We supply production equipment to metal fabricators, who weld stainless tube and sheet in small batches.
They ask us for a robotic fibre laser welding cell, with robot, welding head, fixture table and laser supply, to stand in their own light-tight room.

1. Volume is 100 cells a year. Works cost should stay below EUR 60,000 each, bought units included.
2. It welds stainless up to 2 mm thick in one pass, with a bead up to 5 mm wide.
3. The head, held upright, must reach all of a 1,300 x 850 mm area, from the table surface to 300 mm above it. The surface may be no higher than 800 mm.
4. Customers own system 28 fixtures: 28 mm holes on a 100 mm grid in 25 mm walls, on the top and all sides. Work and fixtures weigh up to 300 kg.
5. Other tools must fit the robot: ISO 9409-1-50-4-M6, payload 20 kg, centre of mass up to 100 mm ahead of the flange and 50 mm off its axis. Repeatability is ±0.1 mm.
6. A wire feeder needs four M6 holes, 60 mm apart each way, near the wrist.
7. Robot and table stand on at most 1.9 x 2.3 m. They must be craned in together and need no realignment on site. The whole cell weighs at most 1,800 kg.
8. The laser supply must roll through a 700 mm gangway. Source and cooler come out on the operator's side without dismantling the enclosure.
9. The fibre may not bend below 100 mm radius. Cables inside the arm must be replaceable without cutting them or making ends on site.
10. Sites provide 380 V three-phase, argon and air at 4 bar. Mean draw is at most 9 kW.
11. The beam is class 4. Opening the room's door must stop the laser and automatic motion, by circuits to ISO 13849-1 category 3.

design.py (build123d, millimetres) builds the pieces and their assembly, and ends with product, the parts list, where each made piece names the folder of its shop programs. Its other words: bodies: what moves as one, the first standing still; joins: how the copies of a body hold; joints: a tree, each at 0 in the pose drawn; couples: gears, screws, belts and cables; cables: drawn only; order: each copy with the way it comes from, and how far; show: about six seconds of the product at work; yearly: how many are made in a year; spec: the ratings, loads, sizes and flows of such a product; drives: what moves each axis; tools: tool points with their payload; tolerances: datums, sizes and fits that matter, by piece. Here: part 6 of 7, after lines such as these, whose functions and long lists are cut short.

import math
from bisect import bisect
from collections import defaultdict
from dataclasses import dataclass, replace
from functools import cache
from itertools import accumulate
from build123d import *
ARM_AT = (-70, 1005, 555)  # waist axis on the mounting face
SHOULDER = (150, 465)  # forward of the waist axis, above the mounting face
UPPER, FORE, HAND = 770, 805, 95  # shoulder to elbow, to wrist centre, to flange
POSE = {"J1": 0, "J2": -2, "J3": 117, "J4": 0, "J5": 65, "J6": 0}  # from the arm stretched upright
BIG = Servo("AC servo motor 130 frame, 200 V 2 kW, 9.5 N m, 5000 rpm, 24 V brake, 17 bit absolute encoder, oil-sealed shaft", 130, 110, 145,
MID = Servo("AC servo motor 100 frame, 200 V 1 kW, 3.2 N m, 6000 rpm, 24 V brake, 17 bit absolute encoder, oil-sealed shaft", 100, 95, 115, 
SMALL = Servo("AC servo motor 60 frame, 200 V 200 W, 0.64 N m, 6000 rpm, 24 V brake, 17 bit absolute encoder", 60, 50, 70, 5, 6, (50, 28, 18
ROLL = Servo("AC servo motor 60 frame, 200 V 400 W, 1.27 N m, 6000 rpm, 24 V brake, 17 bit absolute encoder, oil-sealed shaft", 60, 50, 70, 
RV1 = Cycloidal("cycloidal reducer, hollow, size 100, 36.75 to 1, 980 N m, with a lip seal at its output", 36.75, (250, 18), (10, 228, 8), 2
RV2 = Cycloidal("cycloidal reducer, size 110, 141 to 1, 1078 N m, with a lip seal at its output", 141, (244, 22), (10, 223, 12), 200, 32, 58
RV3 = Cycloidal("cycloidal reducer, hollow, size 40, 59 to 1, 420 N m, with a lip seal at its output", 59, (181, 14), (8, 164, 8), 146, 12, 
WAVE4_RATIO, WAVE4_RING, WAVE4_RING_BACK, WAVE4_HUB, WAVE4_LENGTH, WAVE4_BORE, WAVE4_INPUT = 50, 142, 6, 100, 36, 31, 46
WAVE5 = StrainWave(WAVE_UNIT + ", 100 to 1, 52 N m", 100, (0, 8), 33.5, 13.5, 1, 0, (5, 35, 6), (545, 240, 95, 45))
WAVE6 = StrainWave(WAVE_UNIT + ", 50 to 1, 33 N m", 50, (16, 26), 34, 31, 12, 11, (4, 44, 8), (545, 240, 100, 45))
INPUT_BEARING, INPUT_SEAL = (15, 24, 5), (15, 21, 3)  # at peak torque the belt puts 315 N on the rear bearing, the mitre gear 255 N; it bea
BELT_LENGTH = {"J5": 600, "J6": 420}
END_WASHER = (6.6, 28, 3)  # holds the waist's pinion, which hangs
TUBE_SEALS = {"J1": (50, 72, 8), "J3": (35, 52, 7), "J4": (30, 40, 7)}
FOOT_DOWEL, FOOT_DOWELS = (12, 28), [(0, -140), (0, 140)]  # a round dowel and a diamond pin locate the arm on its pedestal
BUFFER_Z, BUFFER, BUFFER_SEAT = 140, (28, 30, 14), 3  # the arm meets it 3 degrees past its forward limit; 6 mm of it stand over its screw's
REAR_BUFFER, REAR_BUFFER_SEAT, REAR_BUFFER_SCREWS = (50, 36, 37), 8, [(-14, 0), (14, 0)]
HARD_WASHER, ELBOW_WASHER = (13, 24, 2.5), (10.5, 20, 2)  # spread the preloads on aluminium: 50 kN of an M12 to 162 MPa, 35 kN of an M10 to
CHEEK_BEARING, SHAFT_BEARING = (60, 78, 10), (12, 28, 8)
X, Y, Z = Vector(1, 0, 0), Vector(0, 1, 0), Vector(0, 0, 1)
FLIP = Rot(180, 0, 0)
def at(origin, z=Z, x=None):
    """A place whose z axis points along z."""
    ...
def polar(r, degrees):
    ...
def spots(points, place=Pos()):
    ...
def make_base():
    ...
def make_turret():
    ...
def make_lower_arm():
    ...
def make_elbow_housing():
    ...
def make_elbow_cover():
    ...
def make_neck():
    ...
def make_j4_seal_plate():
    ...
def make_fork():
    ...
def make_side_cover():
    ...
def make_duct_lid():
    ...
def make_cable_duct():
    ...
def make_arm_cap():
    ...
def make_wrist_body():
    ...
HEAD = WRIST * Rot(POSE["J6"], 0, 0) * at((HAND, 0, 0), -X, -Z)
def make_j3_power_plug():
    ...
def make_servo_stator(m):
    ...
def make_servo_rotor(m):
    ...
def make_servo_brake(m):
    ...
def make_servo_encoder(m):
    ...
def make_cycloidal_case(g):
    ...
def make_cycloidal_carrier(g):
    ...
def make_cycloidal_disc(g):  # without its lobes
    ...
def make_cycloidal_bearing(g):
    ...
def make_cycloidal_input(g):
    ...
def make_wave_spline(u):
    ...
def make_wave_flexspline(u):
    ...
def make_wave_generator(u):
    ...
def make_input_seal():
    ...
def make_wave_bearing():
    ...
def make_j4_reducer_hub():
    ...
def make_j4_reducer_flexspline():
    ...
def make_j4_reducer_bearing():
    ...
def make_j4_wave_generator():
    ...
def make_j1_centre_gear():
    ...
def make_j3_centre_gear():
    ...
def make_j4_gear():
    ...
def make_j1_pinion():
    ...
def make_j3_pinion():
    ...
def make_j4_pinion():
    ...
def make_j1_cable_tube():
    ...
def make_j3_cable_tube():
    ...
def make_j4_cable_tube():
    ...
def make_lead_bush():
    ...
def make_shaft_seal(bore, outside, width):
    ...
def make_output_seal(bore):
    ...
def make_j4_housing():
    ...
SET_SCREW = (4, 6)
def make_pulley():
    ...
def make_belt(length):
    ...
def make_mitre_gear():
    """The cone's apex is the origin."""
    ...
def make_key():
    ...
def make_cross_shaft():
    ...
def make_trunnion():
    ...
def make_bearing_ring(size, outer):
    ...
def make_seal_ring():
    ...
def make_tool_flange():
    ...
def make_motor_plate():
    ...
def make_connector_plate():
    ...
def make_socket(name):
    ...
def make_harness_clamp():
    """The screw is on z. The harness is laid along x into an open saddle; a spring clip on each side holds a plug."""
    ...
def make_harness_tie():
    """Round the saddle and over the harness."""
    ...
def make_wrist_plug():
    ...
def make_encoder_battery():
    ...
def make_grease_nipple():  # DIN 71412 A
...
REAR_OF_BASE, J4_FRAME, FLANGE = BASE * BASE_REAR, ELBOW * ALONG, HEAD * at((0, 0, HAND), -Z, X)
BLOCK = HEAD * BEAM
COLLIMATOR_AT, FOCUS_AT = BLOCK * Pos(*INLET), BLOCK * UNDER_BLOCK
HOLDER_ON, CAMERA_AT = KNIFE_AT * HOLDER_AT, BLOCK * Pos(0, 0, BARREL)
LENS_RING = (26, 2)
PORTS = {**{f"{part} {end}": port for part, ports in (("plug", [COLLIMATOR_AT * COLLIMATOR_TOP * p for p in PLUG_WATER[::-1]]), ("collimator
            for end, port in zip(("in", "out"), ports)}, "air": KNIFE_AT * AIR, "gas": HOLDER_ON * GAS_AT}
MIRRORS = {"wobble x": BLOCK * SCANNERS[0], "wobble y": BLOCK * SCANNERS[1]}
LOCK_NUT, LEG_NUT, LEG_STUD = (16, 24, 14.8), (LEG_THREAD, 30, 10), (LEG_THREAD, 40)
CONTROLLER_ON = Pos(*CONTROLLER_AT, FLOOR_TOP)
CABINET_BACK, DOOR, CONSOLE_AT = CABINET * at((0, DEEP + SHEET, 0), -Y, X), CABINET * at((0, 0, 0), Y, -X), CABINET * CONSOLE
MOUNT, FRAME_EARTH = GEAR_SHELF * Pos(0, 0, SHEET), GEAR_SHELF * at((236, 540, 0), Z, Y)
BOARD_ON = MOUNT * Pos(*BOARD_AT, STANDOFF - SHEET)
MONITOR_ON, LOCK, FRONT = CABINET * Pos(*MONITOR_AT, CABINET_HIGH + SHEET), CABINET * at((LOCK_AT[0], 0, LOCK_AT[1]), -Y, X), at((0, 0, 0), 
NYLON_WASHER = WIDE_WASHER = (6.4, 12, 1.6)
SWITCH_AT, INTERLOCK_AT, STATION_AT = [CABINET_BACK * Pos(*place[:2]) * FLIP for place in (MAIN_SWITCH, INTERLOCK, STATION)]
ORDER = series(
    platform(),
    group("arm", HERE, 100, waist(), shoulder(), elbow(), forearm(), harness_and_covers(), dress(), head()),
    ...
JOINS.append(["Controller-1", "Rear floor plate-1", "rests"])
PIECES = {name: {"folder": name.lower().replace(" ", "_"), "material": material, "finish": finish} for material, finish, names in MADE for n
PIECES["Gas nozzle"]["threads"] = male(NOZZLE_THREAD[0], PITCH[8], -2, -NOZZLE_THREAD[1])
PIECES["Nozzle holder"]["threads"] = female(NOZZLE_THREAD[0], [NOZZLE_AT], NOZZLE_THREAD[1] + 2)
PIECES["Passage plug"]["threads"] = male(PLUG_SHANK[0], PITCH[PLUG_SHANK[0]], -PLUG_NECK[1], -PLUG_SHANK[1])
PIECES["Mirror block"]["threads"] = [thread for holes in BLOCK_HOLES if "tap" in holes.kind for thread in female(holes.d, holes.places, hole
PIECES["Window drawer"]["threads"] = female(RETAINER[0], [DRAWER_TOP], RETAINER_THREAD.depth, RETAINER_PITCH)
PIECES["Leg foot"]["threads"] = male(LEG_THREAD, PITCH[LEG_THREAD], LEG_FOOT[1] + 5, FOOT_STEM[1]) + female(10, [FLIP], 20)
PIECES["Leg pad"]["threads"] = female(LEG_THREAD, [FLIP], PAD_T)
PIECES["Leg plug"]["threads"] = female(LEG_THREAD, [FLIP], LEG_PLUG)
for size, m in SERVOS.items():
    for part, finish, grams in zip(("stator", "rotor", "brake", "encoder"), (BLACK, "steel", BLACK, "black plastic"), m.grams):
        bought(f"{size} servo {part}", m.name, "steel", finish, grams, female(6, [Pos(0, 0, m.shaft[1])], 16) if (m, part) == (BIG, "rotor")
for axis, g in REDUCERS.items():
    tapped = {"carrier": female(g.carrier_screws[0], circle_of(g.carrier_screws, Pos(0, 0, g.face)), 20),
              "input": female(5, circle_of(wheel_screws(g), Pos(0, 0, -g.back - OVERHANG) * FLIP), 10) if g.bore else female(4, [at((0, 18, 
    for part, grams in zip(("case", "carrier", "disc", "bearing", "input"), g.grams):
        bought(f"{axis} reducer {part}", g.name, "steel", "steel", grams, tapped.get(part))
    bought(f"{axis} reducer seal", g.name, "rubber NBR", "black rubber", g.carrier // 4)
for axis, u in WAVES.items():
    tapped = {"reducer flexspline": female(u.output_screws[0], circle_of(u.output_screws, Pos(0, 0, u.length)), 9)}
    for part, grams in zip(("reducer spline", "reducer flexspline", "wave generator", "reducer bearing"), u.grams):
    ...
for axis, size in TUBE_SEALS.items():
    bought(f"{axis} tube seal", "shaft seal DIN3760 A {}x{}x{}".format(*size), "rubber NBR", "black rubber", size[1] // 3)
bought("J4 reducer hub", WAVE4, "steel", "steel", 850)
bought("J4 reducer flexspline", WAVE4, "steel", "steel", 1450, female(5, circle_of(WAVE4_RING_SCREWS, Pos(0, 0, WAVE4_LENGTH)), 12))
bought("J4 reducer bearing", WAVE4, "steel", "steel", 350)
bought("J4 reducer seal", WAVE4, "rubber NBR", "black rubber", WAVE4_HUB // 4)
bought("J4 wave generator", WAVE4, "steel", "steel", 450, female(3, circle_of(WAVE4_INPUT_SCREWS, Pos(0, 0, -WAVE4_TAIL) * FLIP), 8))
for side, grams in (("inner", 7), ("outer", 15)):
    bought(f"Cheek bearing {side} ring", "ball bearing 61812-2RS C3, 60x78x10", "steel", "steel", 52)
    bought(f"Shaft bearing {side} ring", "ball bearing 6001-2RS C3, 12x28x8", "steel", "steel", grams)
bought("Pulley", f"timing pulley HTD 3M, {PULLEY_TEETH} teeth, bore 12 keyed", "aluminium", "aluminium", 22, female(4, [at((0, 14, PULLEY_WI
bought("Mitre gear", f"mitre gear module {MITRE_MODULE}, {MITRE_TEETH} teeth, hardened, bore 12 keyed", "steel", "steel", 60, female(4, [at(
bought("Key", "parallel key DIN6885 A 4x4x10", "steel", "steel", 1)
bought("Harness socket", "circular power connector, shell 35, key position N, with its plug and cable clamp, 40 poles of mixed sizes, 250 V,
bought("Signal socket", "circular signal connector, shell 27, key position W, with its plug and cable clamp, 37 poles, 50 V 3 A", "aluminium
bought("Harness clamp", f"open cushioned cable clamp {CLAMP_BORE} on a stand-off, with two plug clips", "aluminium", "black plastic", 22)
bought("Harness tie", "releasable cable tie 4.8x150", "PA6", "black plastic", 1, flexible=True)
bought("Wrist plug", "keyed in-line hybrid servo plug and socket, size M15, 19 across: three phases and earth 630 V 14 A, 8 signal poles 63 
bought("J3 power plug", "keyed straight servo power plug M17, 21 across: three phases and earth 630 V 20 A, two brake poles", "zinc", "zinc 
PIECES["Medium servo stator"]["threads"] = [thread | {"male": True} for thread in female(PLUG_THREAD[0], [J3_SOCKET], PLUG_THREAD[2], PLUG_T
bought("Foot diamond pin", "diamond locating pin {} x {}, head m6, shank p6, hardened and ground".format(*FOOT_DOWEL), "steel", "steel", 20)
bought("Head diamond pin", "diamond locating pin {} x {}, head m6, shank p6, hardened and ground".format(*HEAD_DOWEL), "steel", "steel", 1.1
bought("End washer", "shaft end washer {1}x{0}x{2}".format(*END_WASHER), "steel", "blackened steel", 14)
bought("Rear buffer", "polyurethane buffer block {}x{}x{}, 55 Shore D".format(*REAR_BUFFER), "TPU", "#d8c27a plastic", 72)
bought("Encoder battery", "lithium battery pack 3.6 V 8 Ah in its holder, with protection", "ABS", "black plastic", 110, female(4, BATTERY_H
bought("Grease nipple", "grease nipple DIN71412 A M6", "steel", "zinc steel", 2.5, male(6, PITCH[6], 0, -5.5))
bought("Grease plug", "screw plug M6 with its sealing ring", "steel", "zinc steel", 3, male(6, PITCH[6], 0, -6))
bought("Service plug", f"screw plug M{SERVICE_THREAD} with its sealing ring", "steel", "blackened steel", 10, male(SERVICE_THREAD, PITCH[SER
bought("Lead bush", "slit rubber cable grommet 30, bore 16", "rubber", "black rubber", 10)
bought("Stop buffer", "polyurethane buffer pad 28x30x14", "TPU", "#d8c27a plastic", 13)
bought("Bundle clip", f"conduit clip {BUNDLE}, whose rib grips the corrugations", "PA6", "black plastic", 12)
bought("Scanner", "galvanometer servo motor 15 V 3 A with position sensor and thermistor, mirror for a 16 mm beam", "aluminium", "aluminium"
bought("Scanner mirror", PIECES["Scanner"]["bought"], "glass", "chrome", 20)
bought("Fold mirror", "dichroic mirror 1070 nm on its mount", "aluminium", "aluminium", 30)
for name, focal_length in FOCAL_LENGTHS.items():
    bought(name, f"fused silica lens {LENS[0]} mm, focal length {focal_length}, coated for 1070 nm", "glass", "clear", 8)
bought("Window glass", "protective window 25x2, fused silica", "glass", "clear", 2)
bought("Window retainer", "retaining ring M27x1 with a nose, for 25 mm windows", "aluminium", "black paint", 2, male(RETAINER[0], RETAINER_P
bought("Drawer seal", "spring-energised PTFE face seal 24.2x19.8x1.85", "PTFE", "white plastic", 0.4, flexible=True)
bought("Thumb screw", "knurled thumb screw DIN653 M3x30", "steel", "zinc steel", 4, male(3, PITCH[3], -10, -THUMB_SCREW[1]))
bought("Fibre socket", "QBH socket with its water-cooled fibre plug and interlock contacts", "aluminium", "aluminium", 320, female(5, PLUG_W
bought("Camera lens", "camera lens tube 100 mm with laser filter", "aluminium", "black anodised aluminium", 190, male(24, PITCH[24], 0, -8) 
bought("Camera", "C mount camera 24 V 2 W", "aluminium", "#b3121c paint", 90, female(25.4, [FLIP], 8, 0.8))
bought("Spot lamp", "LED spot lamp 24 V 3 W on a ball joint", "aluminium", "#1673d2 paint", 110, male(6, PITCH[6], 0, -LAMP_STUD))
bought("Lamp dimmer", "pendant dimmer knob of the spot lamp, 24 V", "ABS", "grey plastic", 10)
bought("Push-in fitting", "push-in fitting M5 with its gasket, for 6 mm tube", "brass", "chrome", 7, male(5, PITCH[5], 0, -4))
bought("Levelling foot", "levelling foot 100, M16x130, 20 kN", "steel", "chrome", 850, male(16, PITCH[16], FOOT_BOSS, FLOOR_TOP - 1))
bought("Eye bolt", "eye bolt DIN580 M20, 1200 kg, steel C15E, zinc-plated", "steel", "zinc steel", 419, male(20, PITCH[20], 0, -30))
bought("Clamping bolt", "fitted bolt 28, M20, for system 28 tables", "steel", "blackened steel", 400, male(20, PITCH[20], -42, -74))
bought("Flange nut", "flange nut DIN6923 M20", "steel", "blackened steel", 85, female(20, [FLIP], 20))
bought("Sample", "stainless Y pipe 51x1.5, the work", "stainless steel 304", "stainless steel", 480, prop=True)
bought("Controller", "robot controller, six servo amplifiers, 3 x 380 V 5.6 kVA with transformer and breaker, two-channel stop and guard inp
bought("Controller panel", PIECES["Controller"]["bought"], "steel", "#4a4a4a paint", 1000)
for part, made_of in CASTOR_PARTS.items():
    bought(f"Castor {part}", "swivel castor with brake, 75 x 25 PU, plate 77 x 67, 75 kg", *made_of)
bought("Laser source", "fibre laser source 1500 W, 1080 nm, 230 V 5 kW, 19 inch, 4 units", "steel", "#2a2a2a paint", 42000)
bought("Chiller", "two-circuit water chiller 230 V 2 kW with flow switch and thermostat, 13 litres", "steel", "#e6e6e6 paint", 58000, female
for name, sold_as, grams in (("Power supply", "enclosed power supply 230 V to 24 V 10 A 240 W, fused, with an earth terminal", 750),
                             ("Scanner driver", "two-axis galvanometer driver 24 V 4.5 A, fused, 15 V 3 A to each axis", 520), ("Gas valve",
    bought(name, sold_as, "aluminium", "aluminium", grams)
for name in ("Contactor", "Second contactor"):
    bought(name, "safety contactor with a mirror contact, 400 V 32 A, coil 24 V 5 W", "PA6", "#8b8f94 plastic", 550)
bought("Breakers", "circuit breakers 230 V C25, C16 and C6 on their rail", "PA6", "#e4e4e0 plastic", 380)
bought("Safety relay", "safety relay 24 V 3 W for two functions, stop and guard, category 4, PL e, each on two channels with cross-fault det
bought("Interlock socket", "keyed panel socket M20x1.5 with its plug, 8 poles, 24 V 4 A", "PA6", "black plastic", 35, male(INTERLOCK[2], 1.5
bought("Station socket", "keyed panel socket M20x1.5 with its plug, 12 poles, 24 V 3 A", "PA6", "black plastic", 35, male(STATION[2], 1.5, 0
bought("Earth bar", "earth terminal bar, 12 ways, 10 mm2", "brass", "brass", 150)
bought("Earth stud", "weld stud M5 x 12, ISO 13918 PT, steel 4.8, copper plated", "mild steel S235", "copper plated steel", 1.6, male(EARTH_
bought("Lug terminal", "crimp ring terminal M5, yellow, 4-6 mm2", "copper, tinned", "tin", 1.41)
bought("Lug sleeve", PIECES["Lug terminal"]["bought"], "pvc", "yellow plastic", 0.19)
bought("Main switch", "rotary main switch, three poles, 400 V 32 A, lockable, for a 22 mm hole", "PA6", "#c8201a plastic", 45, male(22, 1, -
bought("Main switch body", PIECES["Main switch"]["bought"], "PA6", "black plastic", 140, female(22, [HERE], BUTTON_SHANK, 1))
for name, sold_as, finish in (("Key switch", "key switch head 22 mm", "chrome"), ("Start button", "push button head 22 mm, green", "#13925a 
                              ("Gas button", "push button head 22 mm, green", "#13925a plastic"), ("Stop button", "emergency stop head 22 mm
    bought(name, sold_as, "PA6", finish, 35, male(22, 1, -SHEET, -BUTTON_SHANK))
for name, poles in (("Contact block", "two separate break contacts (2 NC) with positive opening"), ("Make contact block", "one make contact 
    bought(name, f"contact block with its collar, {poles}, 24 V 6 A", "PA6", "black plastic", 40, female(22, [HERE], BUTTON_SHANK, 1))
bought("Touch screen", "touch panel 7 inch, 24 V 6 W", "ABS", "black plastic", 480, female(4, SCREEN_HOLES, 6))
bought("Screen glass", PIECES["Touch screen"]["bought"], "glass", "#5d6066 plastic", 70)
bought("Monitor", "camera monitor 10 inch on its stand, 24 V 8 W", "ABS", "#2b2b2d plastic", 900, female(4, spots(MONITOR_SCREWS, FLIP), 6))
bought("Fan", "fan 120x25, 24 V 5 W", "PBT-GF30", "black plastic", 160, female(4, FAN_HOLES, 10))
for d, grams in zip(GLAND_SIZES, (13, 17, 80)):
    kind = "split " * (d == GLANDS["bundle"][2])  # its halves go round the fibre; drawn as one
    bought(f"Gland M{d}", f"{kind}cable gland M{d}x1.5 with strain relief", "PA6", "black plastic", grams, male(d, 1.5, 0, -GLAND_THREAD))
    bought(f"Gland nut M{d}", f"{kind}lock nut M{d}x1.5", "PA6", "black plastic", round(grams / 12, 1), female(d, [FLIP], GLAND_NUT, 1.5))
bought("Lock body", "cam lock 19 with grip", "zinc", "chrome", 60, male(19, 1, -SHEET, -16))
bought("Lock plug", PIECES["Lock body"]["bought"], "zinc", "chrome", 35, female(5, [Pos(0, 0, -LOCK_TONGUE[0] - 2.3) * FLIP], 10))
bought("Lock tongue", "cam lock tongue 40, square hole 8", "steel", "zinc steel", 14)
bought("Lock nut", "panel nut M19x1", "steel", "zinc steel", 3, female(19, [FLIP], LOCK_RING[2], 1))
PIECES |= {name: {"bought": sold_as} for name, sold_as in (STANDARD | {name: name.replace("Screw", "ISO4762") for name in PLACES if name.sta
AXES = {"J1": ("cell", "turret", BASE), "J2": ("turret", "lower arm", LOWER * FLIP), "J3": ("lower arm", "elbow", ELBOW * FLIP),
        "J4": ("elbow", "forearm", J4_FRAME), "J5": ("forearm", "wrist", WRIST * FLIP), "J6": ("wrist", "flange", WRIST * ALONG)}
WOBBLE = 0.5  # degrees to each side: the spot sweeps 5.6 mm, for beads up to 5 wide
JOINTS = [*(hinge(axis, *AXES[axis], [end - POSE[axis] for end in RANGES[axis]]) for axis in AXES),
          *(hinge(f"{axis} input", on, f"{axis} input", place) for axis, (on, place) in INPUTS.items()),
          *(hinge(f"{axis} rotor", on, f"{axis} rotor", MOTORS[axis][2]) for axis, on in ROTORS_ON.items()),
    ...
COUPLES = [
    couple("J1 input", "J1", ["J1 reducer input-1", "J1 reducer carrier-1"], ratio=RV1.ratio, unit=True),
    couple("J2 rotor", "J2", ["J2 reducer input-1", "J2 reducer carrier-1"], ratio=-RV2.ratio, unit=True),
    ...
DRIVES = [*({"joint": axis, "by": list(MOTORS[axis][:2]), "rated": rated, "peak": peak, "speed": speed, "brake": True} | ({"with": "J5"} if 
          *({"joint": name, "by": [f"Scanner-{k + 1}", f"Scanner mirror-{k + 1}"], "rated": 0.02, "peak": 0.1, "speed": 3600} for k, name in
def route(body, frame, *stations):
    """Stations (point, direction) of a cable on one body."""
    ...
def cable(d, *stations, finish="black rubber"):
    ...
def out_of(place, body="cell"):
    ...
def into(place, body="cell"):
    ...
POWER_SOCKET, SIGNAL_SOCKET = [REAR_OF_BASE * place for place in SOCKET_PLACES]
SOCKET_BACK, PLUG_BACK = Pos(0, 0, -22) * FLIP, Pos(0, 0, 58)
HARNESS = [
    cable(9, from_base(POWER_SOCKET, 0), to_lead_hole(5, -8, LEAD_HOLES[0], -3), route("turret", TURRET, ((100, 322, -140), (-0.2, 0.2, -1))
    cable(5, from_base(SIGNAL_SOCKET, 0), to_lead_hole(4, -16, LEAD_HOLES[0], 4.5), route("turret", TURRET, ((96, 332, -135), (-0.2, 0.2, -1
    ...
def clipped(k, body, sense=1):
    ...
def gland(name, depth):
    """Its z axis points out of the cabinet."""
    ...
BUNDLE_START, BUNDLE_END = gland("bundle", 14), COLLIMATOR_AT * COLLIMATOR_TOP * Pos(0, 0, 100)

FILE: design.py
SLEEVE = cable(BUNDLE, out_of(BUNDLE_START), out_of(gland("bundle", -GLAND_SIZES[50][1])),
               route("cell", HERE, ((-1180, 1400, 580), -Z), ((-1120, 1360, 280), (0.3, -0.2, -1)), ((-940, 1320, 152), (1, -0.05, -0.05)), ((-520, 1300, 148), (1, -0.1, 0)), ((-335, 1140, 330), (0.1, -0.6, 1))),
               route("turret", HERE, ((-345, 977, 720), (0.02, -0.3, 1)), ((-338, 890, 1060), (0.05, -0.2, 1))), clipped(2, "lower arm"), clipped(3, "lower arm"), route("lower arm", HERE, ((-337, 830, 1763), (0, -0.31, 1)), ((-319, 829, 1845), (0.48, 0.3, 1))),
               route("elbow", HERE, ((-111, 956, 2062), (0.64, -0.34, 1)), ((-64, 873, 2136), (0.2, -1, 0.27))), clipped(1, "elbow", -1), clipped(0, "elbow", -1),
               route("elbow", HERE, ((-76, 579, 1997), (-0.45, -0.45, -1)), ((-106, 576, 1904), (-0.1, 0.3, -1)), ((-150, 637, 1642), (-0.03, 0.1, -1))),
               route("forearm", HERE, ((-159, 590, 1439), (-0.25, -1, -0.85)), ((-175, 537, 1414), (-0.33, -1, -0.16))),
               route("flange", HERE, ((-241, 379, 1513), (-0.2, -0.4, 1)), ((-261, 315, 1604), (-0.23, -1, 0.7)), ((-283, 210, 1639), (-0.15, -1, 0.08)), ((-299, 97, 1589), (-0.1, -0.77, -1))),
               into(BUNDLE_END, "flange"))


def on_head(d, end, *stations, finish="black rubber"):
    """Leaves the sleeve above the fibre's plug."""
    leaves = (Vector(stations[0][0]) - Vector(*INLET, stations[0][0][2])).normalized()
    return cable(d, out_of(BUNDLE_END * at(leaves * 14 + Z * 12, leaves - Z * 1.5), "flange"), route("flange", BLOCK, *stations), into(end, "flange"), finish=finish)


HOSE, FITTING_MOUTH = "white plastic", Pos(0, 0, FITTING_LONG - 4)


def jumper(a, b, *stations):
    """A hose from one of the head's ports to another."""
    return cable(6, out_of(PORTS[a] * FITTING_MOUTH, "flange"), route("flange", BLOCK, *stations), into(PORTS[b] * FITTING_MOUTH, "flange"), finish=HOSE)


HEAD_LEADS = [
    cable(6, out_of(BUNDLE_END * at((0, 14, 18), Y), "flange"), route("flange", BLOCK, ((-57, -14, 203), Y), ((-57, 6, 183), -Z)), into(PORTS["plug in"] * FITTING_MOUTH, "flange"), finish=HOSE),
    jumper("plug out", "collimator in", ((-62, -112, 130), (-0.1, -0.2, -1)), ((-73.5, -122, 42), -Z), ((-73.5, -100, 20), Y)),
    jumper("collimator out", "focus in", ((-73.5, 2, 20), Y), ((-90, 26, -6), (-0.2, 0.2, -1)), ((-76, 52, -72), (1, 0.5, -0.7)), ((-8, 70, -80), X)),
    on_head(6, PORTS["focus out"] * FITTING_MOUTH, ((-94, -96, 90), -Z), ((-76, -94, -52), (0.6, 0.2, -1)), ((-5, -66, -80), X), finish=HOSE),
    on_head(6, PORTS["air"] * FITTING_MOUTH, ((-104, -24, 90), -Z), ((-104, 0, -90), -Z), ((-56, 0, -136), X), finish=HOSE),
    on_head(6, PORTS["gas"] * FITTING_MOUTH, ((-106, -48, 90), -Z), ((-104, -40, -84), -Z), ((-56, -40, -130), X), finish=HOSE),
    on_head(5, MIRRORS["wobble x"] * Pos(0, 0, SCANNER_LONG), ((-108, 20, 110), (0, 0.6, -1)), ((-57, 88, -4), -Z)),
    on_head(5, MIRRORS["wobble y"] * Pos(0, 0, SCANNER_LONG), ((-6, -50, 130), (0.3, 0, -1))),
    *[cable(4, route("flange", BUNDLE_END, ((4, 4, 8), Z), ((12, 12, 42), (0.6, 0.5, 0.6))), route("flange", BLOCK, ((x - 20, -17, 240), (1, 0.8, 0))), into(CAMERA_AT * Pos(x, 0, CAMERA[2] + 22), "flange")) for x in (-10, 10)],
    on_head(3, FOCUS_AT * LAMP * LAMP_ARM * Pos(0, 0, 118), ((20, -120, 110), (0.6, -0.6, -1)), ((72, -166, -20), -Z), finish=HOSE)]

BOARD_PLUGS = {"supply": (-42, 31), "contactor": (-24, 31), "valves": (-3, 31), "fans": (17, 31), "source": (39, 31),
               "buttons": (-40, -31), "warning": (-24, -31), "screen": (-10, -31), "driver": (6, -31), "controller": (21, -31), "relay": (36, -31)}


def plug(name):
    return BOARD_ON * Pos(*BOARD_PLUGS[name], BOARD_T)


def terminal(name, x=0, y=0):
    place, size = GEAR_BOXES[name]
    return MOUNT * Pos(place[0] + x, place[1] + y, size[2])


def port(unit, k):
    size, y, z = (SOURCE, SOURCE_Y, SHELVES[0]) if unit == "source" else (CHILLER, CHILLER_Y, CHILLER_Z)
    return CABINET * at((UNIT_PORTS[k], y + size[1] + 20, z + size[2] - 60), Y)


def arch(d, a, b, high=975, **how):
    """From one terminal over the shelf to another."""
    middle, along = (a.position + b.position) / 2, b.position - a.position
    return cable(d, out_of(a), route("cell", HERE, ((middle.X, middle.Y, high), (along.X, along.Y, 0))), into(b), **how)


def down_the_back(x, high=990):
    """Over the rear edge of the upper shelf."""
    return route("cell", CABINET, ((x, 740, high), Y), ((x, 806, high - 66), -Z), ((x, 806, 815), -Z))


def along_the_floor(name, y, *stations):
    """Out of its gland, and down at y."""
    x = CABINET.position.X + GLANDS[name][0]
    return series(out_of(gland(name, 24)), out_of(gland(name, -30)), route("cell", HERE, ((x, y, 790), -Z), ((x, y, 120), -Z), *stations))


def to_the_wall(name, d):
    x = CABINET.position.X + GLANDS[name][0]
    return along_the_floor(name, 1340, ((x, 1450, d / 2 + 0.5), Y), ((x, 1800, d / 2 + 0.5), Y))


def earth_lead(what, end, *stations, frame=CABINET):
    return cable(4, [EARTHS[what]], route("cell", frame, *stations), into(end), finish=EARTH_WIRE)


def earth_bar(x, side):
    """A terminal in its front (-1) or rear (1) face."""
    (x0, y0), (_, deep, high) = GEAR_BOXES["Earth bar"]
    return MOUNT * at((x0 + x, y0 + side * deep / 2, 0.6 * high), side * Y)


def switch_terminal(x):
    return SWITCH_AT * Pos(x, 0, -SHEET - SWITCH_BODY[1]) * FLIP


def controller_port(k):
    return CONTROLLER_ON * at((CONTROLLER_PORTS[k][0], -34, CONTROLLER_PORTS[k][1]), -Y)


def to_the_base(d, k, socket, gap):
    x, plate_ = controller_port(k).position.X, FLOOR_TOP + d / 2 + 1
    return cable(d, out_of(controller_port(k)), route("cell", HERE, ((x - 15, 785 - gap, 215), -Z), ((x - 100, 765 - gap, plate_), -X), ((240, 850 - gap, plate_ + FLOOR_T), Y), ((170, 1260, plate_ + FLOOR_T + 24), (-0.4, 1, 0)),
                                                      ((socket.position.X + 30, 1360, 380), Z), ((socket.position.X, 1335, 570), Z)), into(socket * PLUG_BACK))


MONITOR_LEADS, EARTH_WIRE = MONITOR_ON * Pos(0, 0, -MONITOR_NECK[1]) * FLIP, "#7ab51d plastic"
UNDER_CONSOLE = [CONSOLE_AT * Pos(x, 0, -44 - SHEET) * FLIP for x in BUTTONS.values()]
CABINET_LEADS = [
    cable(17, to_the_wall("mains", 17)),
    cable(14, into(gland("mains", 24)), route("cell", CABINET, ((75, 745, 892), -X)), into(switch_terminal(12))),
    cable(14, out_of(switch_terminal(-12)), route("cell", CABINET, ((8, 728, 942), (0, -0.6, 1)), ((16, 664, 988), -Y)), into(terminal("Breakers", 0, 28))),
    arch(12, terminal("Breakers", 16, -28), terminal("Contactor", 0, 28), 1010), arch(12, terminal("Contactor", 12, 0), terminal("Second contactor", 0, -4), 1000),
    cable(12, out_of(terminal("Second contactor", -12, 28)), down_the_back(-104, 1000), route("cell", CABINET, ((-112, 765, 748), (0, -1, -0.4))), into(port("source", 0))),
    cable(9, out_of(terminal("Breakers", -16, -10)), down_the_back(-28), route("cell", CABINET, ((-110, 806, 575), -Z)), into(port("chiller", 0))),
    arch(7, terminal("Breakers", -2, -28), terminal("Power supply", 0, 60), 1060), arch(5, terminal("Power supply", -30, -60), plug("supply"), finish="red plastic"),
    arch(4, plug("contactor"), terminal("Contactor", 0, -30), 1000), arch(4, plug("valves"), terminal("Gas valve", 0, -12), 1010), arch(4, plug("driver"), terminal("Scanner driver", 0, -45)),
    arch(6, terminal("Power supply", -10, -60), terminal("Scanner driver", 30, -45), 1000, finish="red plastic"),
    *[cable(3, out_of(plug("fans")), route("cell", CABINET, ((x / 2, 520, 1030), Y)), into(CABINET_BACK * Pos(x + 50, z + 40, SHEET + FAN[1]))) for x, z in FANS],
    cable(5, out_of(plug("source")), down_the_back(-128, 1025), route("cell", CABINET, ((-124, 765, 752), (0, -1, -0.4))), into(port("source", 0) * Pos(0, 6))),
    *[cable(3, out_of(plug("buttons")), route("cell", CABINET, (((x - 156) / 2, 140, 955), (x + 156, -100, 20))), into(place)) for x, place in zip(BUTTONS.values(), UNDER_CONSOLE[:-1])],

    cable(5, out_of(plug("screen")), route("cell", CABINET, ((20, 130, 960), (1, -0.4, 0.1))), into(CONSOLE_AT * Pos(SCREEN_X, 0, -30) * FLIP)),
    cable(8, out_of(plug("controller")), route("cell", CABINET, ((20, 330, 1040), (0.6, 1, 0)), ((200, 640, 990), (0.2, 1, -0.6))),
          along_the_floor("controller", 1450, ((-1020, 1460, 5), X), ((700, 1460, 5), X), ((880, 1200, 5), -Y), ((870, 790, 150), (-0.2, -0.4, 1)), ((770, 750, 280), -X)), into(controller_port(2))),
    *[cable(8, out_of(terminal("Gas valve", x, 10)), route("cell", CABINET, ((GLANDS[name][0] + 25, 715, 960), (-0.4, 1, 0))), to_the_wall(name, 8), finish=HOSE) for name, x in (("gas", -15), ("air", 15))],
    *[cable(6, out_of(terminal("Gas valve", x, -4)), down_the_back(150 + x / 2), route("cell", CABINET, ((150 + x / 2, 806, 752), -Z)), out_of(BUNDLE_START * Pos(x / 2, 0)), finish=HOSE) for x in (-15, 15)],
    cable(5, out_of(terminal("Scanner driver", 30, 45)), down_the_back(168, 1005), route("cell", CABINET, ((158, 806, 752), -Z)), out_of(BUNDLE_START * Pos(0, -8))),
    cable(5, out_of(MONITOR_ON * MONITOR_FACE * at((MONITOR[0] / 2 - 35, 30, -10), -Y)),
          route("cell", CABINET, ((WIDE / 2 - 10, 545, CABINET_HIGH + 7), (1, 0.8, -0.1)), ((WIDE / 2 + 9, 590, 1060), (0, 0.4, -1)), ((WIDE / 2 + 7, 690, 840), (0, 0.2, -1)), ((WIDE / 2 + 7, 725, 560), (0, 0.2, -1)),
                ((WIDE / 2 + 9, 840, 270), (0.1, 0.5, -1))), route("cell", HERE, ((-940, 1320, 152), (1, 0.2, -0.1)))),
    cable(4, out_of(terminal("Power supply", 10, -60)), route("cell", CABINET, ((135, 330, 1010), Y)), into(MONITOR_LEADS)),
    cable(4, out_of(terminal("Power supply", 35, -60)), down_the_back(180, 1015), route("cell", CABINET, ((168, 806, 752), -Z)), out_of(BUNDLE_START * Pos(8, -6))),
    cable(4, out_of(port("chiller", 0) * Pos(-7, 0)), route("cell", CABINET, ((-140, 816, 590), Z), ((-140, 816, 670), Z)), into(port("source", 0) * Pos(-7, -4))),
    cable(8, out_of(port("source", 3)), out_of(BUNDLE_START * Pos(-7, -7)), finish="orange plastic"),
    *[cable(12, out_of(port("chiller", k)), route("cell", CABINET, ((UNIT_PORTS[k], 816, 600), Z), ((UNIT_PORTS[k], 816, 660), Z)), into(port("source", k)), finish="blue plastic") for k in (1, 2)],
    *[cable(6, out_of(port("chiller", 3) * Pos(x, 0)), route("cell", CABINET, ((130 + x, 806, 590), Z), ((150 + x, 806, 685), Z)), out_of(BUNDLE_START * Pos(x, 4)), finish=HOSE) for x in (-4, 4)],
    to_the_base(20, 0, SIGNAL_SOCKET, 0), to_the_base(20, 1, POWER_SOCKET, 30),
    cable(13, out_of(controller_port(3)), route("cell", HERE, ((450, 785, 215), -Z), ((530, 700, 137), X), ((800, 700, 138), X), ((915, 800, 70), (0.4, 1, -0.7)), ((930, 1000, 7), Y), ((930, 1800, 7), Y)))]
EARTH_LEADS = [
    cable(4, into(gland("mains", 24) * Pos(5, 0)), route("cell", CABINET, ((128, 740, 872), -Y)), into(earth_bar(0, 1)), finish=EARTH_WIRE),
    earth_lead("frame", earth_bar(30, -1)),
    earth_lead("door", earth_bar(-30, -1), ((-145, 36, 925), (0.5, 1, -0.6)), ((-40, 110, 875), (1, 1, -0.2)), ((20, 300, 866), (0.3, 1, 0)), ((70, 420, 866), Y), ((72, 550, 864), Y)),
    earth_lead("left panel", earth_bar(-32, 1), ((-238, 806, 800), Z), ((-238, 806, 845), Z), ((-205, 760, 866), (1, -0.6, 0)), ((40, 715, 862), X)),
    earth_lead("right panel", earth_bar(30, 1), ((238, 806, 800), Z), ((238, 806, 845), Z), ((215, 760, 866), (-0.5, -1, 0))),
    earth_lead("gland panel", earth_bar(-22, 1), ((-220, 815, 876), (0.1, -1, -0.3)), ((-170, 765, 870), (1, -0.3, 0)), ((45, 728, 862), X)),
    earth_lead("rear panel", earth_bar(-11, 1), ((66, 828, 842), (0.1, -0.4, 1)), ((85, 775, 866), (0.3, -1, 0))),
    earth_lead("floor plate", CONTROLLER_ON * at((235, 0, 135), -Y), ((235, -50, 60), Z), frame=CONTROLLER_ON),
    earth_lead("arm", POWER_SOCKET * SOCKET_BACK, ((-6, 4, -26), (-0.3, 0, -1)), ((-26, -4, -52), (-1, -0.5, 0)), frame=REAR_OF_BASE),
    arch(4, terminal("Earth bar", 20), terminal("Power supply", 30, 60), 990, finish=EARTH_WIRE),
    *[cable(5, out_of(terminal("Earth bar", way_)), down_the_back(x, 1015), route("cell", CABINET, ((x, 806, z + 40), -Z)), into(CABINET * at((x, back, z), Y)), finish=EARTH_WIRE)
      for way_, x, back, z in ((-20, -11, SOURCE_Y + SOURCE[1], 700), (-32, -18, CHILLER_Y + CHILLER[1], 530))],  # to the earth terminals of source and chiller
    earth_lead("top cover", terminal("Earth bar", 32), ((196, 600, 1075), (0, 1, -0.5)), ((180, 680, 990), (-0.3, 0, -1)))]
INTERLOCK_PINS, STATION_PINS = [socket * Pos(0, 0, -GLAND_THREAD) * FLIP for socket in (INTERLOCK_AT, STATION_AT)]


def to_the_door(socket):
    x = socket.position.X
    return cable(8, out_of(socket * Pos(0, 0, INTERLOCK_LONG)), route("cell", HERE, ((x, 1350, 790), -Z), ((x, 1350, 120), -Z), ((x, 1460, 4.5), Y), ((x, 1800, 4.5), Y)), finish="yellow plastic")


STOP_LEADS = [
    arch(4, terminal("Power supply", -30, -30), terminal("Safety relay", 14, -32), 1030, finish="red plastic"),
    cable(6, out_of(terminal("Safety relay", 2, -32)), route("cell", CABINET, ((-70, 380, 1045), (0.3, -1, 0)), ((8, 140, 975), (0.15, -1, -0.1))), into(UNDER_CONSOLE[-1]), finish="yellow plastic"),
    cable(6, out_of(terminal("Safety relay", -16, 30)), route("cell", CABINET, ((-146, 670, 1045), Y), ((-118, 790, 890), Y)), into(STATION_PINS * Pos(-3, 0)), finish="yellow plastic"),
    arch(4, terminal("Safety relay", 14, -12), terminal("Contactor", -18, -18), 1040), arch(5, terminal("Safety relay", 14, -22), terminal("Second contactor", -16, -30), 1005),
    arch(4, plug("relay"), terminal("Safety relay", -12, -20), 1020),
    cable(8, out_of(terminal("Safety relay", 12, 30)), route("cell", CABINET, ((-80, 670, 1005), (0.4, 1, 0)), ((-45, 785, 890), Y)),
          along_the_floor("stop", 1490, ((-1290, 1500, 23), X), ((-1170, 1500, 23), X), ((-1020, 1490, 5), X), ((710, 1490, 5), X), ((900, 1200, 5), -Y), ((890, 770, 160), (-0.2, -0.4, 1)), ((740, 725, 280), -X)),
          into(controller_port(4)), finish="yellow plastic"),
    cable(6, out_of(terminal("Safety relay", -6, 30)), route("cell", CABINET, ((-105, 670, 1025), (0.3, 1, 0)), ((-82, 790, 890), Y)), into(INTERLOCK_PINS * Pos(-2, 0)), finish="yellow plastic"),
    cable(3, out_of(plug("warning")), route("cell", CABINET, ((-110, 450, 1065), (0.1, 1, 0)), ((-74, 790, 890), Y)), into(INTERLOCK_PINS * Pos(5, 0))),
    to_the_door(INTERLOCK_AT), to_the_door(STATION_AT),
    cable(3, out_of(plug("buttons")), route("cell", CABINET, ((-130, 450, 1075), (0.1, 1, 0)), ((-111, 790, 890), Y)), into(STATION_PINS * Pos(4, 0))),
    cable(8, out_of(controller_port(5)), route("cell", HERE, ((612, 740, 240), (0.2, -0.5, -1)), ((700, 672, 135), X), ((820, 672, 135), X), ((945, 790, 70), (0.4, 1, -0.7)), ((960, 1000, 4.5), Y), ((960, 1800, 4.5), Y)))]
DIMMER_LEAD = cable(3, out_of(FOCUS_AT * LAMP * LAMP_ARM * Pos(4, 0, 118), "flange"), route("flange", BLOCK, ((68, -150, 20), (-0.1, 0.3, 1)), ((-18, -118, 128), -X), ((-90, -104, 80), (-0.5, 0.3, -0.8))),
                    into(BLOCK * DIMMER_AT * FLIP, "flange"))
SLEEVE_TAPE = SLEEVE | {"d": BUNDLE + 5, "finish": "black plastic", "through": SLEEVE["through"][-3:]}  # wound round its last bend
CABLES = [*HARNESS, SLEEVE, *HEAD_LEADS, *CABINET_LEADS, *EARTH_LEADS, *STOP_LEADS, DIMMER_LEAD, SLEEVE_TAPE]


# ---------------------------------------------------------------- the show
def aim(x, y, z, lean=0.0):
    """Joint values that put the focal point there, with the nozzle swung forward by so many degrees."""
    focus = (BEAM * Pos(0, 0, FOCAL_POINT)).position
    aside, (dx, dy) = -focus.X, (x - ARM_AT[0], y - ARM_AT[1])
    radial = math.sqrt(dx * dx + dy * dy - aside * aside)
    waist_ = math.degrees(math.atan2(dy, dx) + math.atan2(aside, radial)) + 90
    offset = Vector(-focus.Y, focus.Z - HAND).rotate(Axis.Z, lean)
    out, up = radial - offset.X - SHOULDER[0], z - ARM_AT[2] - offset.Y - SHOULDER[1]
    bend = math.acos((out * out + up * up - UPPER ** 2 - FORE ** 2) / (2 * UPPER * FORE))
    j2 = math.degrees(math.atan2(out, up) - math.atan2(FORE * math.sin(bend), UPPER + FORE * math.cos(bend)))
    angles = {"J1": waist_, "J2": j2, "J3": math.degrees(bend), "J5": 180 - lean - j2 - math.degrees(bend)}
    return {axis: round(angle - POSE[axis], 2) for axis, angle in angles.items()}


RIM = [(SAMPLE_AT[0] - SAMPLE_SPAN / 2 + x, SAMPLE_AT[1] + y, TABLE_TOP + WORK_SHEET_T + SAMPLE_HIGH[2]) for k in range(9) for x, y in [polar(SAMPLE_TUBE / 2 - 0.75, 45 * k)]]
HOME = dict.fromkeys(AXES, 0)
SHOW = [{"move": aim(*RIM[0][:2], RIM[0][2] + 80), "seconds": 0.9}, {"move": aim(*RIM[0]), "seconds": 0.3},
        *({"move": aim(*spot) | dict.fromkeys(MIRRORS, WOBBLE * (-1) ** k), "seconds": 0.25, "steady": True} for k, spot in enumerate(RIM[1:])),
        {"move": aim(*RIM[0][:2], RIM[0][2] + 120) | dict.fromkeys(MIRRORS, 0), "seconds": 0.3},
        {"move": HOME | {"J1": 95, "J4": 60, "J5": -25, "J6": -45}, "seconds": 1.1}, {"move": HOME | {"J1": -90, "J3": -25, "J4": -60, "J6": 25}, "seconds": 1.5}, {"move": HOME, "seconds": 1}]


if __name__ == "__main__":
    assembly = Compound(children=[
        only("Front floor plate") * make_front_floor_plate(),  # Front floor plate-1
        only("Rear floor plate") * make_rear_floor_plate(),  # Rear floor plate-1
        *copies("Levelling foot", make_levelling_foot()),  # Levelling foot
        *copies("Nut M16", make_nut(*LOCK_NUT)),  # Nut M16
        *copies("Eye bolt", make_eye_bolt()),  # Eye bolt
        *copies("Thin nut M20", make_nut(*LEG_NUT)),  # Thin nut M20
        *copies("Washer M5", make_washer(*EARTH_WASHER)),  # Washer M5
        *copies("Lug terminal", make_lug_terminal()),  # Lug terminal
        *copies("Lug sleeve", make_lug_sleeve()),  # Lug sleeve
        only("Pedestal foot") * make_pedestal_foot(),  # Pedestal foot-1
        *copies("Pedestal wall", make_pedestal_wall()),  # Pedestal wall
        only("Pedestal head") * make_pedestal_head(),  # Pedestal head-1
        only("Foot dowel") * make_dowel(*FOOT_DOWEL),  # Foot dowel-1
        only("Foot diamond pin") * make_diamond_pin(*FOOT_DOWEL),  # Foot diamond pin-1
        only("Base") * make_base(),  # Base-1
        only("J1 tube seal") * make_shaft_seal(*TUBE_SEALS["J1"]),  # J1 tube seal-1
        only("Turret") * make_turret(),  # Turret-1
        only("J1 cable tube") * make_j1_cable_tube(),  # J1 cable tube-1
        only("J1 reducer case") * make_cycloidal_case(RV1),  # J1 reducer case-1
        only("J1 reducer carrier") * make_cycloidal_carrier(RV1),  # J1 reducer carrier-1
        only("J1 reducer input") * make_cycloidal_input(RV1),  # J1 reducer input-1
        *copies("J1 reducer disc", make_cycloidal_disc(RV1)),  # J1 reducer disc
        *copies("J1 reducer bearing", make_cycloidal_bearing(RV1)),  # J1 reducer bearing
        only("J1 reducer seal") * make_output_seal(RV1.carrier),  # J1 reducer seal-1
        only("J1 centre gear") * make_j1_centre_gear(),  # J1 centre gear-1
        *copies("Large servo stator", make_servo_stator(BIG)),  # Large servo stator
        *copies("Large servo brake", make_servo_brake(BIG)),  # Large servo brake
        *copies("Large servo encoder", make_servo_encoder(BIG)),  # Large servo encoder
        *copies("Large servo rotor", make_servo_rotor(BIG)),  # Large servo rotor
        only("J1 pinion") * make_j1_pinion(),  # J1 pinion-1
        only("End washer") * make_washer(*END_WASHER),  # End washer-1
        *copies("Set screw", make_set_screw(*SET_SCREW)),  # Set screw
        *copies("Lead bush", make_lead_bush()),  # Lead bush
        *copies("Grease nipple", make_grease_nipple()),  # Grease nipple
        *copies("Grease plug", make_grease_plug()),  # Grease plug
        only("Service plug") * make_service_plug(),  # Service plug-1
        only("Stop buffer") * make_buffer(BUFFER, BUFFER_SEAT, [(0, 0)]),  # Stop buffer-1
        only("Rear buffer") * make_buffer(REAR_BUFFER, REAR_BUFFER_SEAT, REAR_BUFFER_SCREWS),  # Rear buffer-1
        only("Hand hole cover") * make_hand_hole_cover(),  # Hand hole cover-1
        only("Connector plate") * make_connector_plate(),  # Connector plate-1
        *copies("Earth stud", make_earth_stud()),  # Earth stud
        *copies("Nyloc nut M5", make_nyloc_nut(5)),  # Nyloc nut M5
        only("Harness socket") * make_socket("Harness socket"),  # Harness socket-1
        only("Signal socket") * make_socket("Signal socket"),  # Signal socket-1
        only("Encoder battery") * make_encoder_battery(),  # Encoder battery-1
        only("J2 reducer case") * make_cycloidal_case(RV2),  # J2 reducer case-1
        only("J2 reducer carrier") * make_cycloidal_carrier(RV2),  # J2 reducer carrier-1
        *copies("J2 reducer disc", make_cycloidal_disc(RV2)),  # J2 reducer disc
        *copies("J2 reducer bearing", make_cycloidal_bearing(RV2)),  # J2 reducer bearing
        only("J2 reducer seal") * make_output_seal(RV2.carrier),  # J2 reducer seal-1
        only("J2 reducer input") * make_cycloidal_input(RV2),  # J2 reducer input-1
        only("Lower arm") * make_lower_arm(),  # Lower arm-1
        only("J3 tube seal") * make_shaft_seal(*TUBE_SEALS["J3"]),  # J3 tube seal-1
        *copies("Washer M12", make_washer(*HARD_WASHER)),  # Washer M12
        *copies("Washer M10", make_washer(*ELBOW_WASHER)),  # Washer M10
        *copies("Harness clamp", make_harness_clamp()),  # Harness clamp
        *copies("Harness tie", make_harness_tie()),  # Harness tie
        *copies("Wrist plug", make_wrist_plug()),  # Wrist plug
        only("Cable duct") * make_cable_duct(),  # Cable duct-1
        *copies("Insert M4", make_insert()),  # Insert M4
        *copies("Washer M6", make_washer(*WIDE_WASHER)),  # Washer M6
        only("Duct lid") * make_duct_lid(),  # Duct lid-1
        only("Elbow housing") * make_elbow_housing(),  # Elbow housing-1
        only("J3 cable tube") * make_j3_cable_tube(),  # J3 cable tube-1
        only("J3 reducer case") * make_cycloidal_case(RV3),  # J3 reducer case-1
        only("J3 reducer carrier") * make_cycloidal_carrier(RV3),  # J3 reducer carrier-1
        only("J3 reducer input") * make_cycloidal_input(RV3),  # J3 reducer input-1
        *copies("J3 reducer disc", make_cycloidal_disc(RV3)),  # J3 reducer disc
        *copies("J3 reducer bearing", make_cycloidal_bearing(RV3)),  # J3 reducer bearing
        only("J3 reducer seal") * make_output_seal(RV3.carrier),  # J3 reducer seal-1
        only("J3 centre gear") * make_j3_centre_gear(),  # J3 centre gear-1
        only("Medium servo stator") * make_servo_stator(MID),  # Medium servo stator-1
        only("Medium servo brake") * make_servo_brake(MID),  # Medium servo brake-1
        only("Medium servo encoder") * make_servo_encoder(MID),  # Medium servo encoder-1
        only("Medium servo rotor") * make_servo_rotor(MID),  # Medium servo rotor-1
        only("J3 power plug") * make_j3_power_plug(),  # J3 power plug-1
        only("J3 pinion") * make_j3_pinion(),  # J3 pinion-1
        only("Arm cap") * make_arm_cap(),  # Arm cap-1
        only("J4 housing") * make_j4_housing(),  # J4 housing-1
        only("J4 cable tube") * make_j4_cable_tube(),  # J4 cable tube-1
        only("Roll servo stator") * make_servo_stator(ROLL),  # Roll servo stator-1
        only("Roll servo brake") * make_servo_brake(ROLL),  # Roll servo brake-1
        only("Roll servo encoder") * make_servo_encoder(ROLL),  # Roll servo encoder-1
        only("Roll servo rotor") * make_servo_rotor(ROLL),  # Roll servo rotor-1
        *copies("Small servo stator", make_servo_stator(SMALL)),  # Small servo stator
        *copies("Small servo brake", make_servo_brake(SMALL)),  # Small servo brake
        *copies("Small servo encoder", make_servo_encoder(SMALL)),  # Small servo encoder
        *copies("Small servo rotor", make_servo_rotor(SMALL)),  # Small servo rotor
        only("J4 pinion") * make_j4_pinion(),  # J4 pinion-1
        only("J4 reducer hub") * make_j4_reducer_hub(),  # J4 reducer hub-1
        only("J4 reducer bearing") * make_j4_reducer_bearing(),  # J4 reducer bearing-1
        only("J4 reducer seal") * make_output_seal(WAVE4_HUB),  # J4 reducer seal-1
        only("J4 reducer flexspline") * make_j4_reducer_flexspline(),  # J4 reducer flexspline-1
        only("J4 wave generator") * make_j4_wave_generator(),  # J4 wave generator-1
        only("J4 gear") * make_j4_gear(),  # J4 gear-1
        only("Elbow cover") * make_elbow_cover(),  # Elbow cover-1
        only("Fork") * make_fork(),  # Fork-1
        only("Neck") * make_neck(),  # Neck-1
        only("J4 seal plate") * make_j4_seal_plate(),  # J4 seal plate-1
        only("J4 tube seal") * make_shaft_seal(*TUBE_SEALS["J4"]),  # J4 tube seal-1
        only("Wrist body") * make_wrist_body(),  # Wrist body-1
        only("J5 reducer spline") * make_wave_spline(WAVE5),  # J5 reducer spline-1
        only("J5 reducer bearing") * make_wave_bearing(),  # J5 reducer bearing-1
        only("J5 reducer flexspline") * make_wave_flexspline(WAVE5),  # J5 reducer flexspline-1
        only("J5 wave generator") * make_wave_generator(WAVE5),  # J5 wave generator-1
        *copies("J5 input bearing inner ring", make_bearing_ring(INPUT_BEARING, outer=False)),  # J5 input bearing inner ring
        *copies("J5 input bearing outer ring", make_bearing_ring(INPUT_BEARING, outer=True)),  # J5 input bearing outer ring
        only("J5 input seal") * make_input_seal(),  # J5 input seal-1
        only("Cheek bearing outer ring") * make_bearing_ring(CHEEK_BEARING, outer=True),  # Cheek bearing outer ring-1
        only("Cheek bearing inner ring") * make_bearing_ring(CHEEK_BEARING, outer=False),  # Cheek bearing inner ring-1
        only("Trunnion") * make_trunnion(),  # Trunnion-1
        *copies("Shaft bearing outer ring", make_bearing_ring(SHAFT_BEARING, outer=True)),  # Shaft bearing outer ring
        *copies("Shaft bearing inner ring", make_bearing_ring(SHAFT_BEARING, outer=False)),  # Shaft bearing inner ring
        only("Cross shaft") * make_cross_shaft(),  # Cross shaft-1
        *copies("Key", make_key()),  # Key
        *copies("Mitre gear", make_mitre_gear()),  # Mitre gear
        *copies("Pulley", make_pulley()),  # Pulley
        only("J6 reducer spline") * make_wave_spline(WAVE6),  # J6 reducer spline-1
        only("J6 reducer bearing") * make_wave_bearing(),  # J6 reducer bearing-1
        only("J6 reducer flexspline") * make_wave_flexspline(WAVE6),  # J6 reducer flexspline-1
        only("J6 wave generator") * make_wave_generator(WAVE6),  # J6 wave generator-1
        *copies("J6 input bearing inner ring", make_bearing_ring(INPUT_BEARING, outer=False)),  # J6 input bearing inner ring
        *copies("J6 input bearing outer ring", make_bearing_ring(INPUT_BEARING, outer=True)),  # J6 input bearing outer ring
        only("J6 input seal") * make_input_seal(),  # J6 input seal-1
        only("Seal ring") * make_seal_ring(),  # Seal ring-1
        only("Tool flange") * make_tool_flange(),  # Tool flange-1
        *copies("Motor plate", make_motor_plate()),  # Motor plate
        only("J5 belt") * make_belt(BELT_LENGTH["J5"]),  # J5 belt-1
        *copies("Washer M4", make_washer(*WASHER)),  # Washer M4
        only("J6 belt") * make_belt(BELT_LENGTH["J6"]),  # J6 belt-1
        *copies("Side cover", make_side_cover()),  # Side cover
        only("Cable mast") * make_cable_mast(),  # Cable mast-1
        *copies("Bundle clip", make_bundle_clip()),  # Bundle clip
        only("Dowel") * make_dowel(6, 18),  # Dowel-1
        only("Bracket arm") * make_bracket_arm(),  # Bracket arm-1
        only("Bracket upright") * make_bracket_upright(),  # Bracket upright-1
        only("Bracket gusset") * make_bracket_gusset(),  # Bracket gusset-1
        only("Centring boss") * make_centring_boss(),  # Centring boss-1
        only("Head dowel") * make_dowel(*HEAD_DOWEL),  # Head dowel-1
        only("Head diamond pin") * make_diamond_pin(*HEAD_DOWEL),  # Head diamond pin-1
        *copies("Block dowel", make_dowel(*BLOCK_DOWEL)),  # Block dowel
        only("Mirror block") * make_mirror_block(),  # Mirror block-1
        only("Plug ring") * make_o_ring(*PLUG_RING),  # Plug ring-1
        only("Passage plug") * make_passage_plug(),  # Passage plug-1
        *copies("Scanner", make_scanner()),  # Scanner
        *copies("Scanner mirror", make_scanner_mirror()),  # Scanner mirror
        only("Fold mirror") * make_fold_mirror(),  # Fold mirror-1
        only("Collimator block") * make_collimator_block(),  # Collimator block-1
        only("Collimating lens") * make_lens(FOCAL_LENGTHS["Collimating lens"]),  # Collimating lens-1
        *copies("Lens ring", make_o_ring(*LENS_RING)),  # Lens ring
        only("Fibre socket") * make_fibre_socket(),  # Fibre socket-1
        only("Focus block") * make_focus_block(),  # Focus block-1
        only("Focus lens") * make_lens(FOCAL_LENGTHS["Focus lens"]),  # Focus lens-1
        only("Window drawer") * make_window_drawer(),  # Window drawer-1
        only("Window glass") * make_window_glass(),  # Window glass-1
        only("Window ring") * make_o_ring(*WINDOW_RING),  # Window ring-1
        only("Window retainer") * make_window_retainer(),  # Window retainer-1
        only("Drawer seal") * make_drawer_seal(),  # Drawer seal-1
        only("Drawer gasket") * make_drawer_gasket(),  # Drawer gasket-1
        *copies("Thumb screw", make_thumb_screw()),  # Thumb screw
        only("Air knife") * make_air_knife(),  # Air knife-1
        only("Nozzle holder") * make_nozzle_holder(),  # Nozzle holder-1
        only("Gas nozzle") * make_gas_nozzle(),  # Gas nozzle-1
        *copies("Push-in fitting", make_push_in_fitting()),  # Push-in fitting
        only("Spot lamp") * make_spot_lamp(),  # Spot lamp-1
        only("Lamp dimmer") * make_lamp_dimmer(),  # Lamp dimmer-1
        only("Camera lens") * make_camera_lens(),  # Camera lens-1
        only("Camera") * make_camera(),  # Camera-1
        only("Controller") * make_controller(),  # Controller-1
        only("Controller panel") * make_controller_panel(),  # Controller panel-1
        only("Table top") * make_table_top(),  # Table top-1
        *copies("Long skirt", make_long_skirt()),  # Long skirt
        *copies("Short skirt", make_short_skirt()),  # Short skirt
        *copies("Table rib", make_table_rib()),  # Table rib
        *copies("Leg pad", make_leg_pad()),  # Leg pad
        *copies("Leg tube", make_leg_tube()),  # Leg tube
        *copies("Leg stud", make_stud(*LEG_STUD)),  # Leg stud
        *copies("Leg plug", make_leg_plug()),  # Leg plug
        *copies("Leg foot", make_leg_foot()),  # Leg foot
        only("Stop angle") * make_stop_angle(),  # Stop angle-1
        only("Stop bar") * make_stop_bar(),  # Stop bar-1
        *copies("Clamping bolt", make_clamping_bolt()),  # Clamping bolt
        *copies("Flange nut", make_flange_nut()),  # Flange nut
        only("Work sheet") * make_work_sheet(),  # Work sheet-1
        only("Sample") * make_sample(),  # Sample-1
        only("Cabinet floor") * make_cabinet_floor(),  # Cabinet floor-1
        *copies("Chiller runner", make_chiller_runner()),  # Chiller runner
        only("Chiller stop") * make_chiller_stop(),  # Chiller stop-1
        only("Source shelf") * make_source_shelf(),  # Source shelf-1
        *copies("Rack rail", make_rack_rail()),  # Rack rail
        only("Gear shelf") * make_gear_shelf(),  # Gear shelf-1
        only("Mounting plate") * make_mounting_plate(),  # Mounting plate-1
        *copies("Standoff", make_standoff()),  # Standoff
        *copies("Clinch nut M4", make_clinch_nut(4)),  # Clinch nut M4
        only("Left frame") * make_left_frame(),  # Left frame-1
        only("Right frame") * make_right_frame(),  # Right frame-1
        only("Hood") * make_hood(),  # Hood-1
        only("Top cover") * make_top_cover(),  # Top cover-1
        *copies("Hinge lug", make_hinge_lug()),  # Hinge lug
        *copies("Castor plate", make_castor_plate()),  # Castor plate
        *copies("Castor fork", make_castor_fork()),  # Castor fork
        *copies("Castor wheel", make_castor_wheel()),  # Castor wheel
        *copies("Castor pedal", make_castor_pedal()),  # Castor pedal
        *copies("Nyloc nut M8", make_nyloc_nut(8)),  # Nyloc nut M8
        only("Laser source") * make_laser_source(),  # Laser source-1
        *copies("Door buffer", make_door_buffer()),  # Door buffer
        only("Door") * make_door(),  # Door-1
        *copies("Hinge arm", make_hinge_arm()),  # Hinge arm
        only("Lock body") * make_lock_body(),  # Lock body-1
        only("Lock plug") * make_lock_plug(),  # Lock plug-1
        only("Lock nut") * make_nut(*LOCK_RING),  # Lock nut-1
        *copies("Nylon washer", make_washer(*NYLON_WASHER)),  # Nylon washer
        only("Lock tongue") * make_lock_tongue(),  # Lock tongue-1
        only("Key switch") * make_key_switch(),  # Key switch-1

        only("Start button") * make_push_button(),  # Start button-1
        only("Laser button") * make_push_button(),  # Laser button-1
        only("Gas button") * make_push_button(),  # Gas button-1
        only("Stop button") * make_stop_button(),  # Stop button-1
        only("Contact block") * make_contact_block(),  # Contact block-1
        *copies("Make contact block", make_contact_block()),  # Make contact block
        only("Touch screen") * make_touch_screen(),  # Touch screen-1
        only("Screen glass") * make_screen_glass(),  # Screen glass-1
        only("Monitor") * make_monitor(),  # Monitor-1
        only("Control board") * make_control_board(),  # Control board-1
        only("Power supply") * make_gear_box("Power supply"),  # Power supply-1
        only("Contactor") * make_gear_box("Contactor"),  # Contactor-1
        only("Second contactor") * make_gear_box("Second contactor"),  # Second contactor-1
        only("Breakers") * make_gear_box("Breakers"),  # Breakers-1
        only("Safety relay") * make_gear_box("Safety relay"),  # Safety relay-1
        only("Scanner driver") * make_gear_box("Scanner driver"),  # Scanner driver-1
        only("Gas valve") * make_gear_box("Gas valve"),  # Gas valve-1
        only("Earth bar") * make_gear_box("Earth bar"),  # Earth bar-1
        only("Chiller") * make_chiller(),  # Chiller-1
        *copies("Side panel", make_side_panel()),  # Side panel
        *copies("Panel screw", make_panel_screw()),  # Panel screw
        *copies("Fan", make_fan()),  # Fan
        only("Main switch") * make_main_switch(),  # Main switch-1
        only("Main switch body") * make_main_switch_body(),  # Main switch body-1
        only("Gland panel") * make_gland_panel(),  # Gland panel-1
        only("Interlock socket") * make_interlock_socket(),  # Interlock socket-1
        only("Station socket") * make_interlock_socket(),  # Station socket-1
        *copies("Gland M20", make_gland(20)),  # Gland M20
        *copies("Gland nut M20", make_gland_nut(20)),  # Gland nut M20
        only("Gland M25") * make_gland(25),  # Gland M25-1
        only("Gland nut M25") * make_gland_nut(25),  # Gland nut M25-1
        only("Rear panel") * make_rear_panel(),  # Rear panel-1
        only("Air duct") * make_air_duct(),  # Air duct-1
        only("Gland M50") * make_gland(50),  # Gland M50-1
        only("Gland nut M50") * make_gland_nut(50),  # Gland nut M50-1
        *copies("Screw M3x6", make_cap_screw(3, 6)),  # Screw M3x6
        *copies("Screw M3x10", make_cap_screw(3, 10)),  # Screw M3x10
        *copies("Screw M3x14", make_cap_screw(3, 14)),  # Screw M3x14
        *copies("Screw M3x20", make_cap_screw(3, 20)),  # Screw M3x20
        *copies("Screw M3x22", make_cap_screw(3, 22)),  # Screw M3x22
        *copies("Screw M4x6", make_cap_screw(4, 6)),  # Screw M4x6
        *copies("Screw M4x8", make_cap_screw(4, 8)),  # Screw M4x8
        *copies("Screw M4x10", make_cap_screw(4, 10)),  # Screw M4x10
        *copies("Screw M4x12", make_cap_screw(4, 12)),  # Screw M4x12
        *copies("Screw M4x16", make_cap_screw(4, 16)),  # Screw M4x16
        *copies("Screw M4x25", make_cap_screw(4, 25)),  # Screw M4x25
        *copies("Screw M4x35", make_cap_screw(4, 35)),  # Screw M4x35
        *copies("Screw M4x50", make_cap_screw(4, 50)),  # Screw M4x50
        *copies("Screw M5x8", make_cap_screw(5, 8)),  # Screw M5x8
        *copies("Screw M5x10", make_cap_screw(5, 10)),  # Screw M5x10
        *copies("Screw M5x12", make_cap_screw(5, 12)),  # Screw M5x12
        *copies("Screw M5x14", make_cap_screw(5, 14)),  # Screw M5x14
        *copies("Screw M5x16", make_cap_screw(5, 16)),  # Screw M5x16
        *copies("Screw M5x20", make_cap_screw(5, 20)),  # Screw M5x20
        *copies("Screw M5x30", make_cap_screw(5, 30)),  # Screw M5x30
        *copies("Screw M6x12", make_cap_screw(6, 12)),  # Screw M6x12
        *copies("Screw M6x16", make_cap_screw(6, 16)),  # Screw M6x16
        *copies("Screw M6x18", make_cap_screw(6, 18)),  # Screw M6x18
        *copies("Screw M6x20", make_cap_screw(6, 20)),  # Screw M6x20
        *copies("Screw M6x30", make_cap_screw(6, 30)),  # Screw M6x30
        *copies("Screw M6x35", make_cap_screw(6, 35)),  # Screw M6x35
        *copies("Screw M8x20", make_cap_screw(8, 20)),  # Screw M8x20
        *copies("Screw M8x25", make_cap_screw(8, 25)),  # Screw M8x25
        *copies("Screw M8x30", make_cap_screw(8, 30)),  # Screw M8x30
        *copies("Screw M10x35", make_cap_screw(10, 35)),  # Screw M10x35
        *copies("Screw M12x40", make_cap_screw(12, 40)),  # Screw M12x40
        *copies("Screw M16x35", make_cap_screw(16, 35)),  # Screw M16x35
        *copies("Screw M16x45", make_cap_screw(16, 45)),  # Screw M16x45
    ])


def flow(medium, bar, inlet, outlet, bore):
    return {"of": medium, "bar": bar, "in": point(inlet * Pos(0, 0, 2)), "out": point(outlet), "bore": bore}


def dowel_positions(*faces):
    """The pair of holes in each face is reamed in one set-up."""
    return {"general": "ISO 2768-mK", "features": [{"at": point(place), "size": "H7", "position": DOWEL_POSITION} for face in faces for place in spots(BLOCK_DOWELS, face * Pos(0, 0, -BLOCK_DOWEL[1] / 4))]}


product = {
    "name": "Robotic fibre laser welding cell",
    "yearly": 100,
    "pieces": PIECES,
    "bodies": dict(BODIES),
    "joins": JOINS,
    "joints": JOINTS,
    "couples": COUPLES,
    "drives": DRIVES,
    "tools": [{"on": "Tool flange-1", "at": point(HEAD), "payload_kg": 20}],
    "tolerances": {"Mirror block": dowel_positions(Pos(*INLET), UNDER_BLOCK * FLIP), "Collimator block": dowel_positions(FLIP), "Focus block": dowel_positions(Pos())},
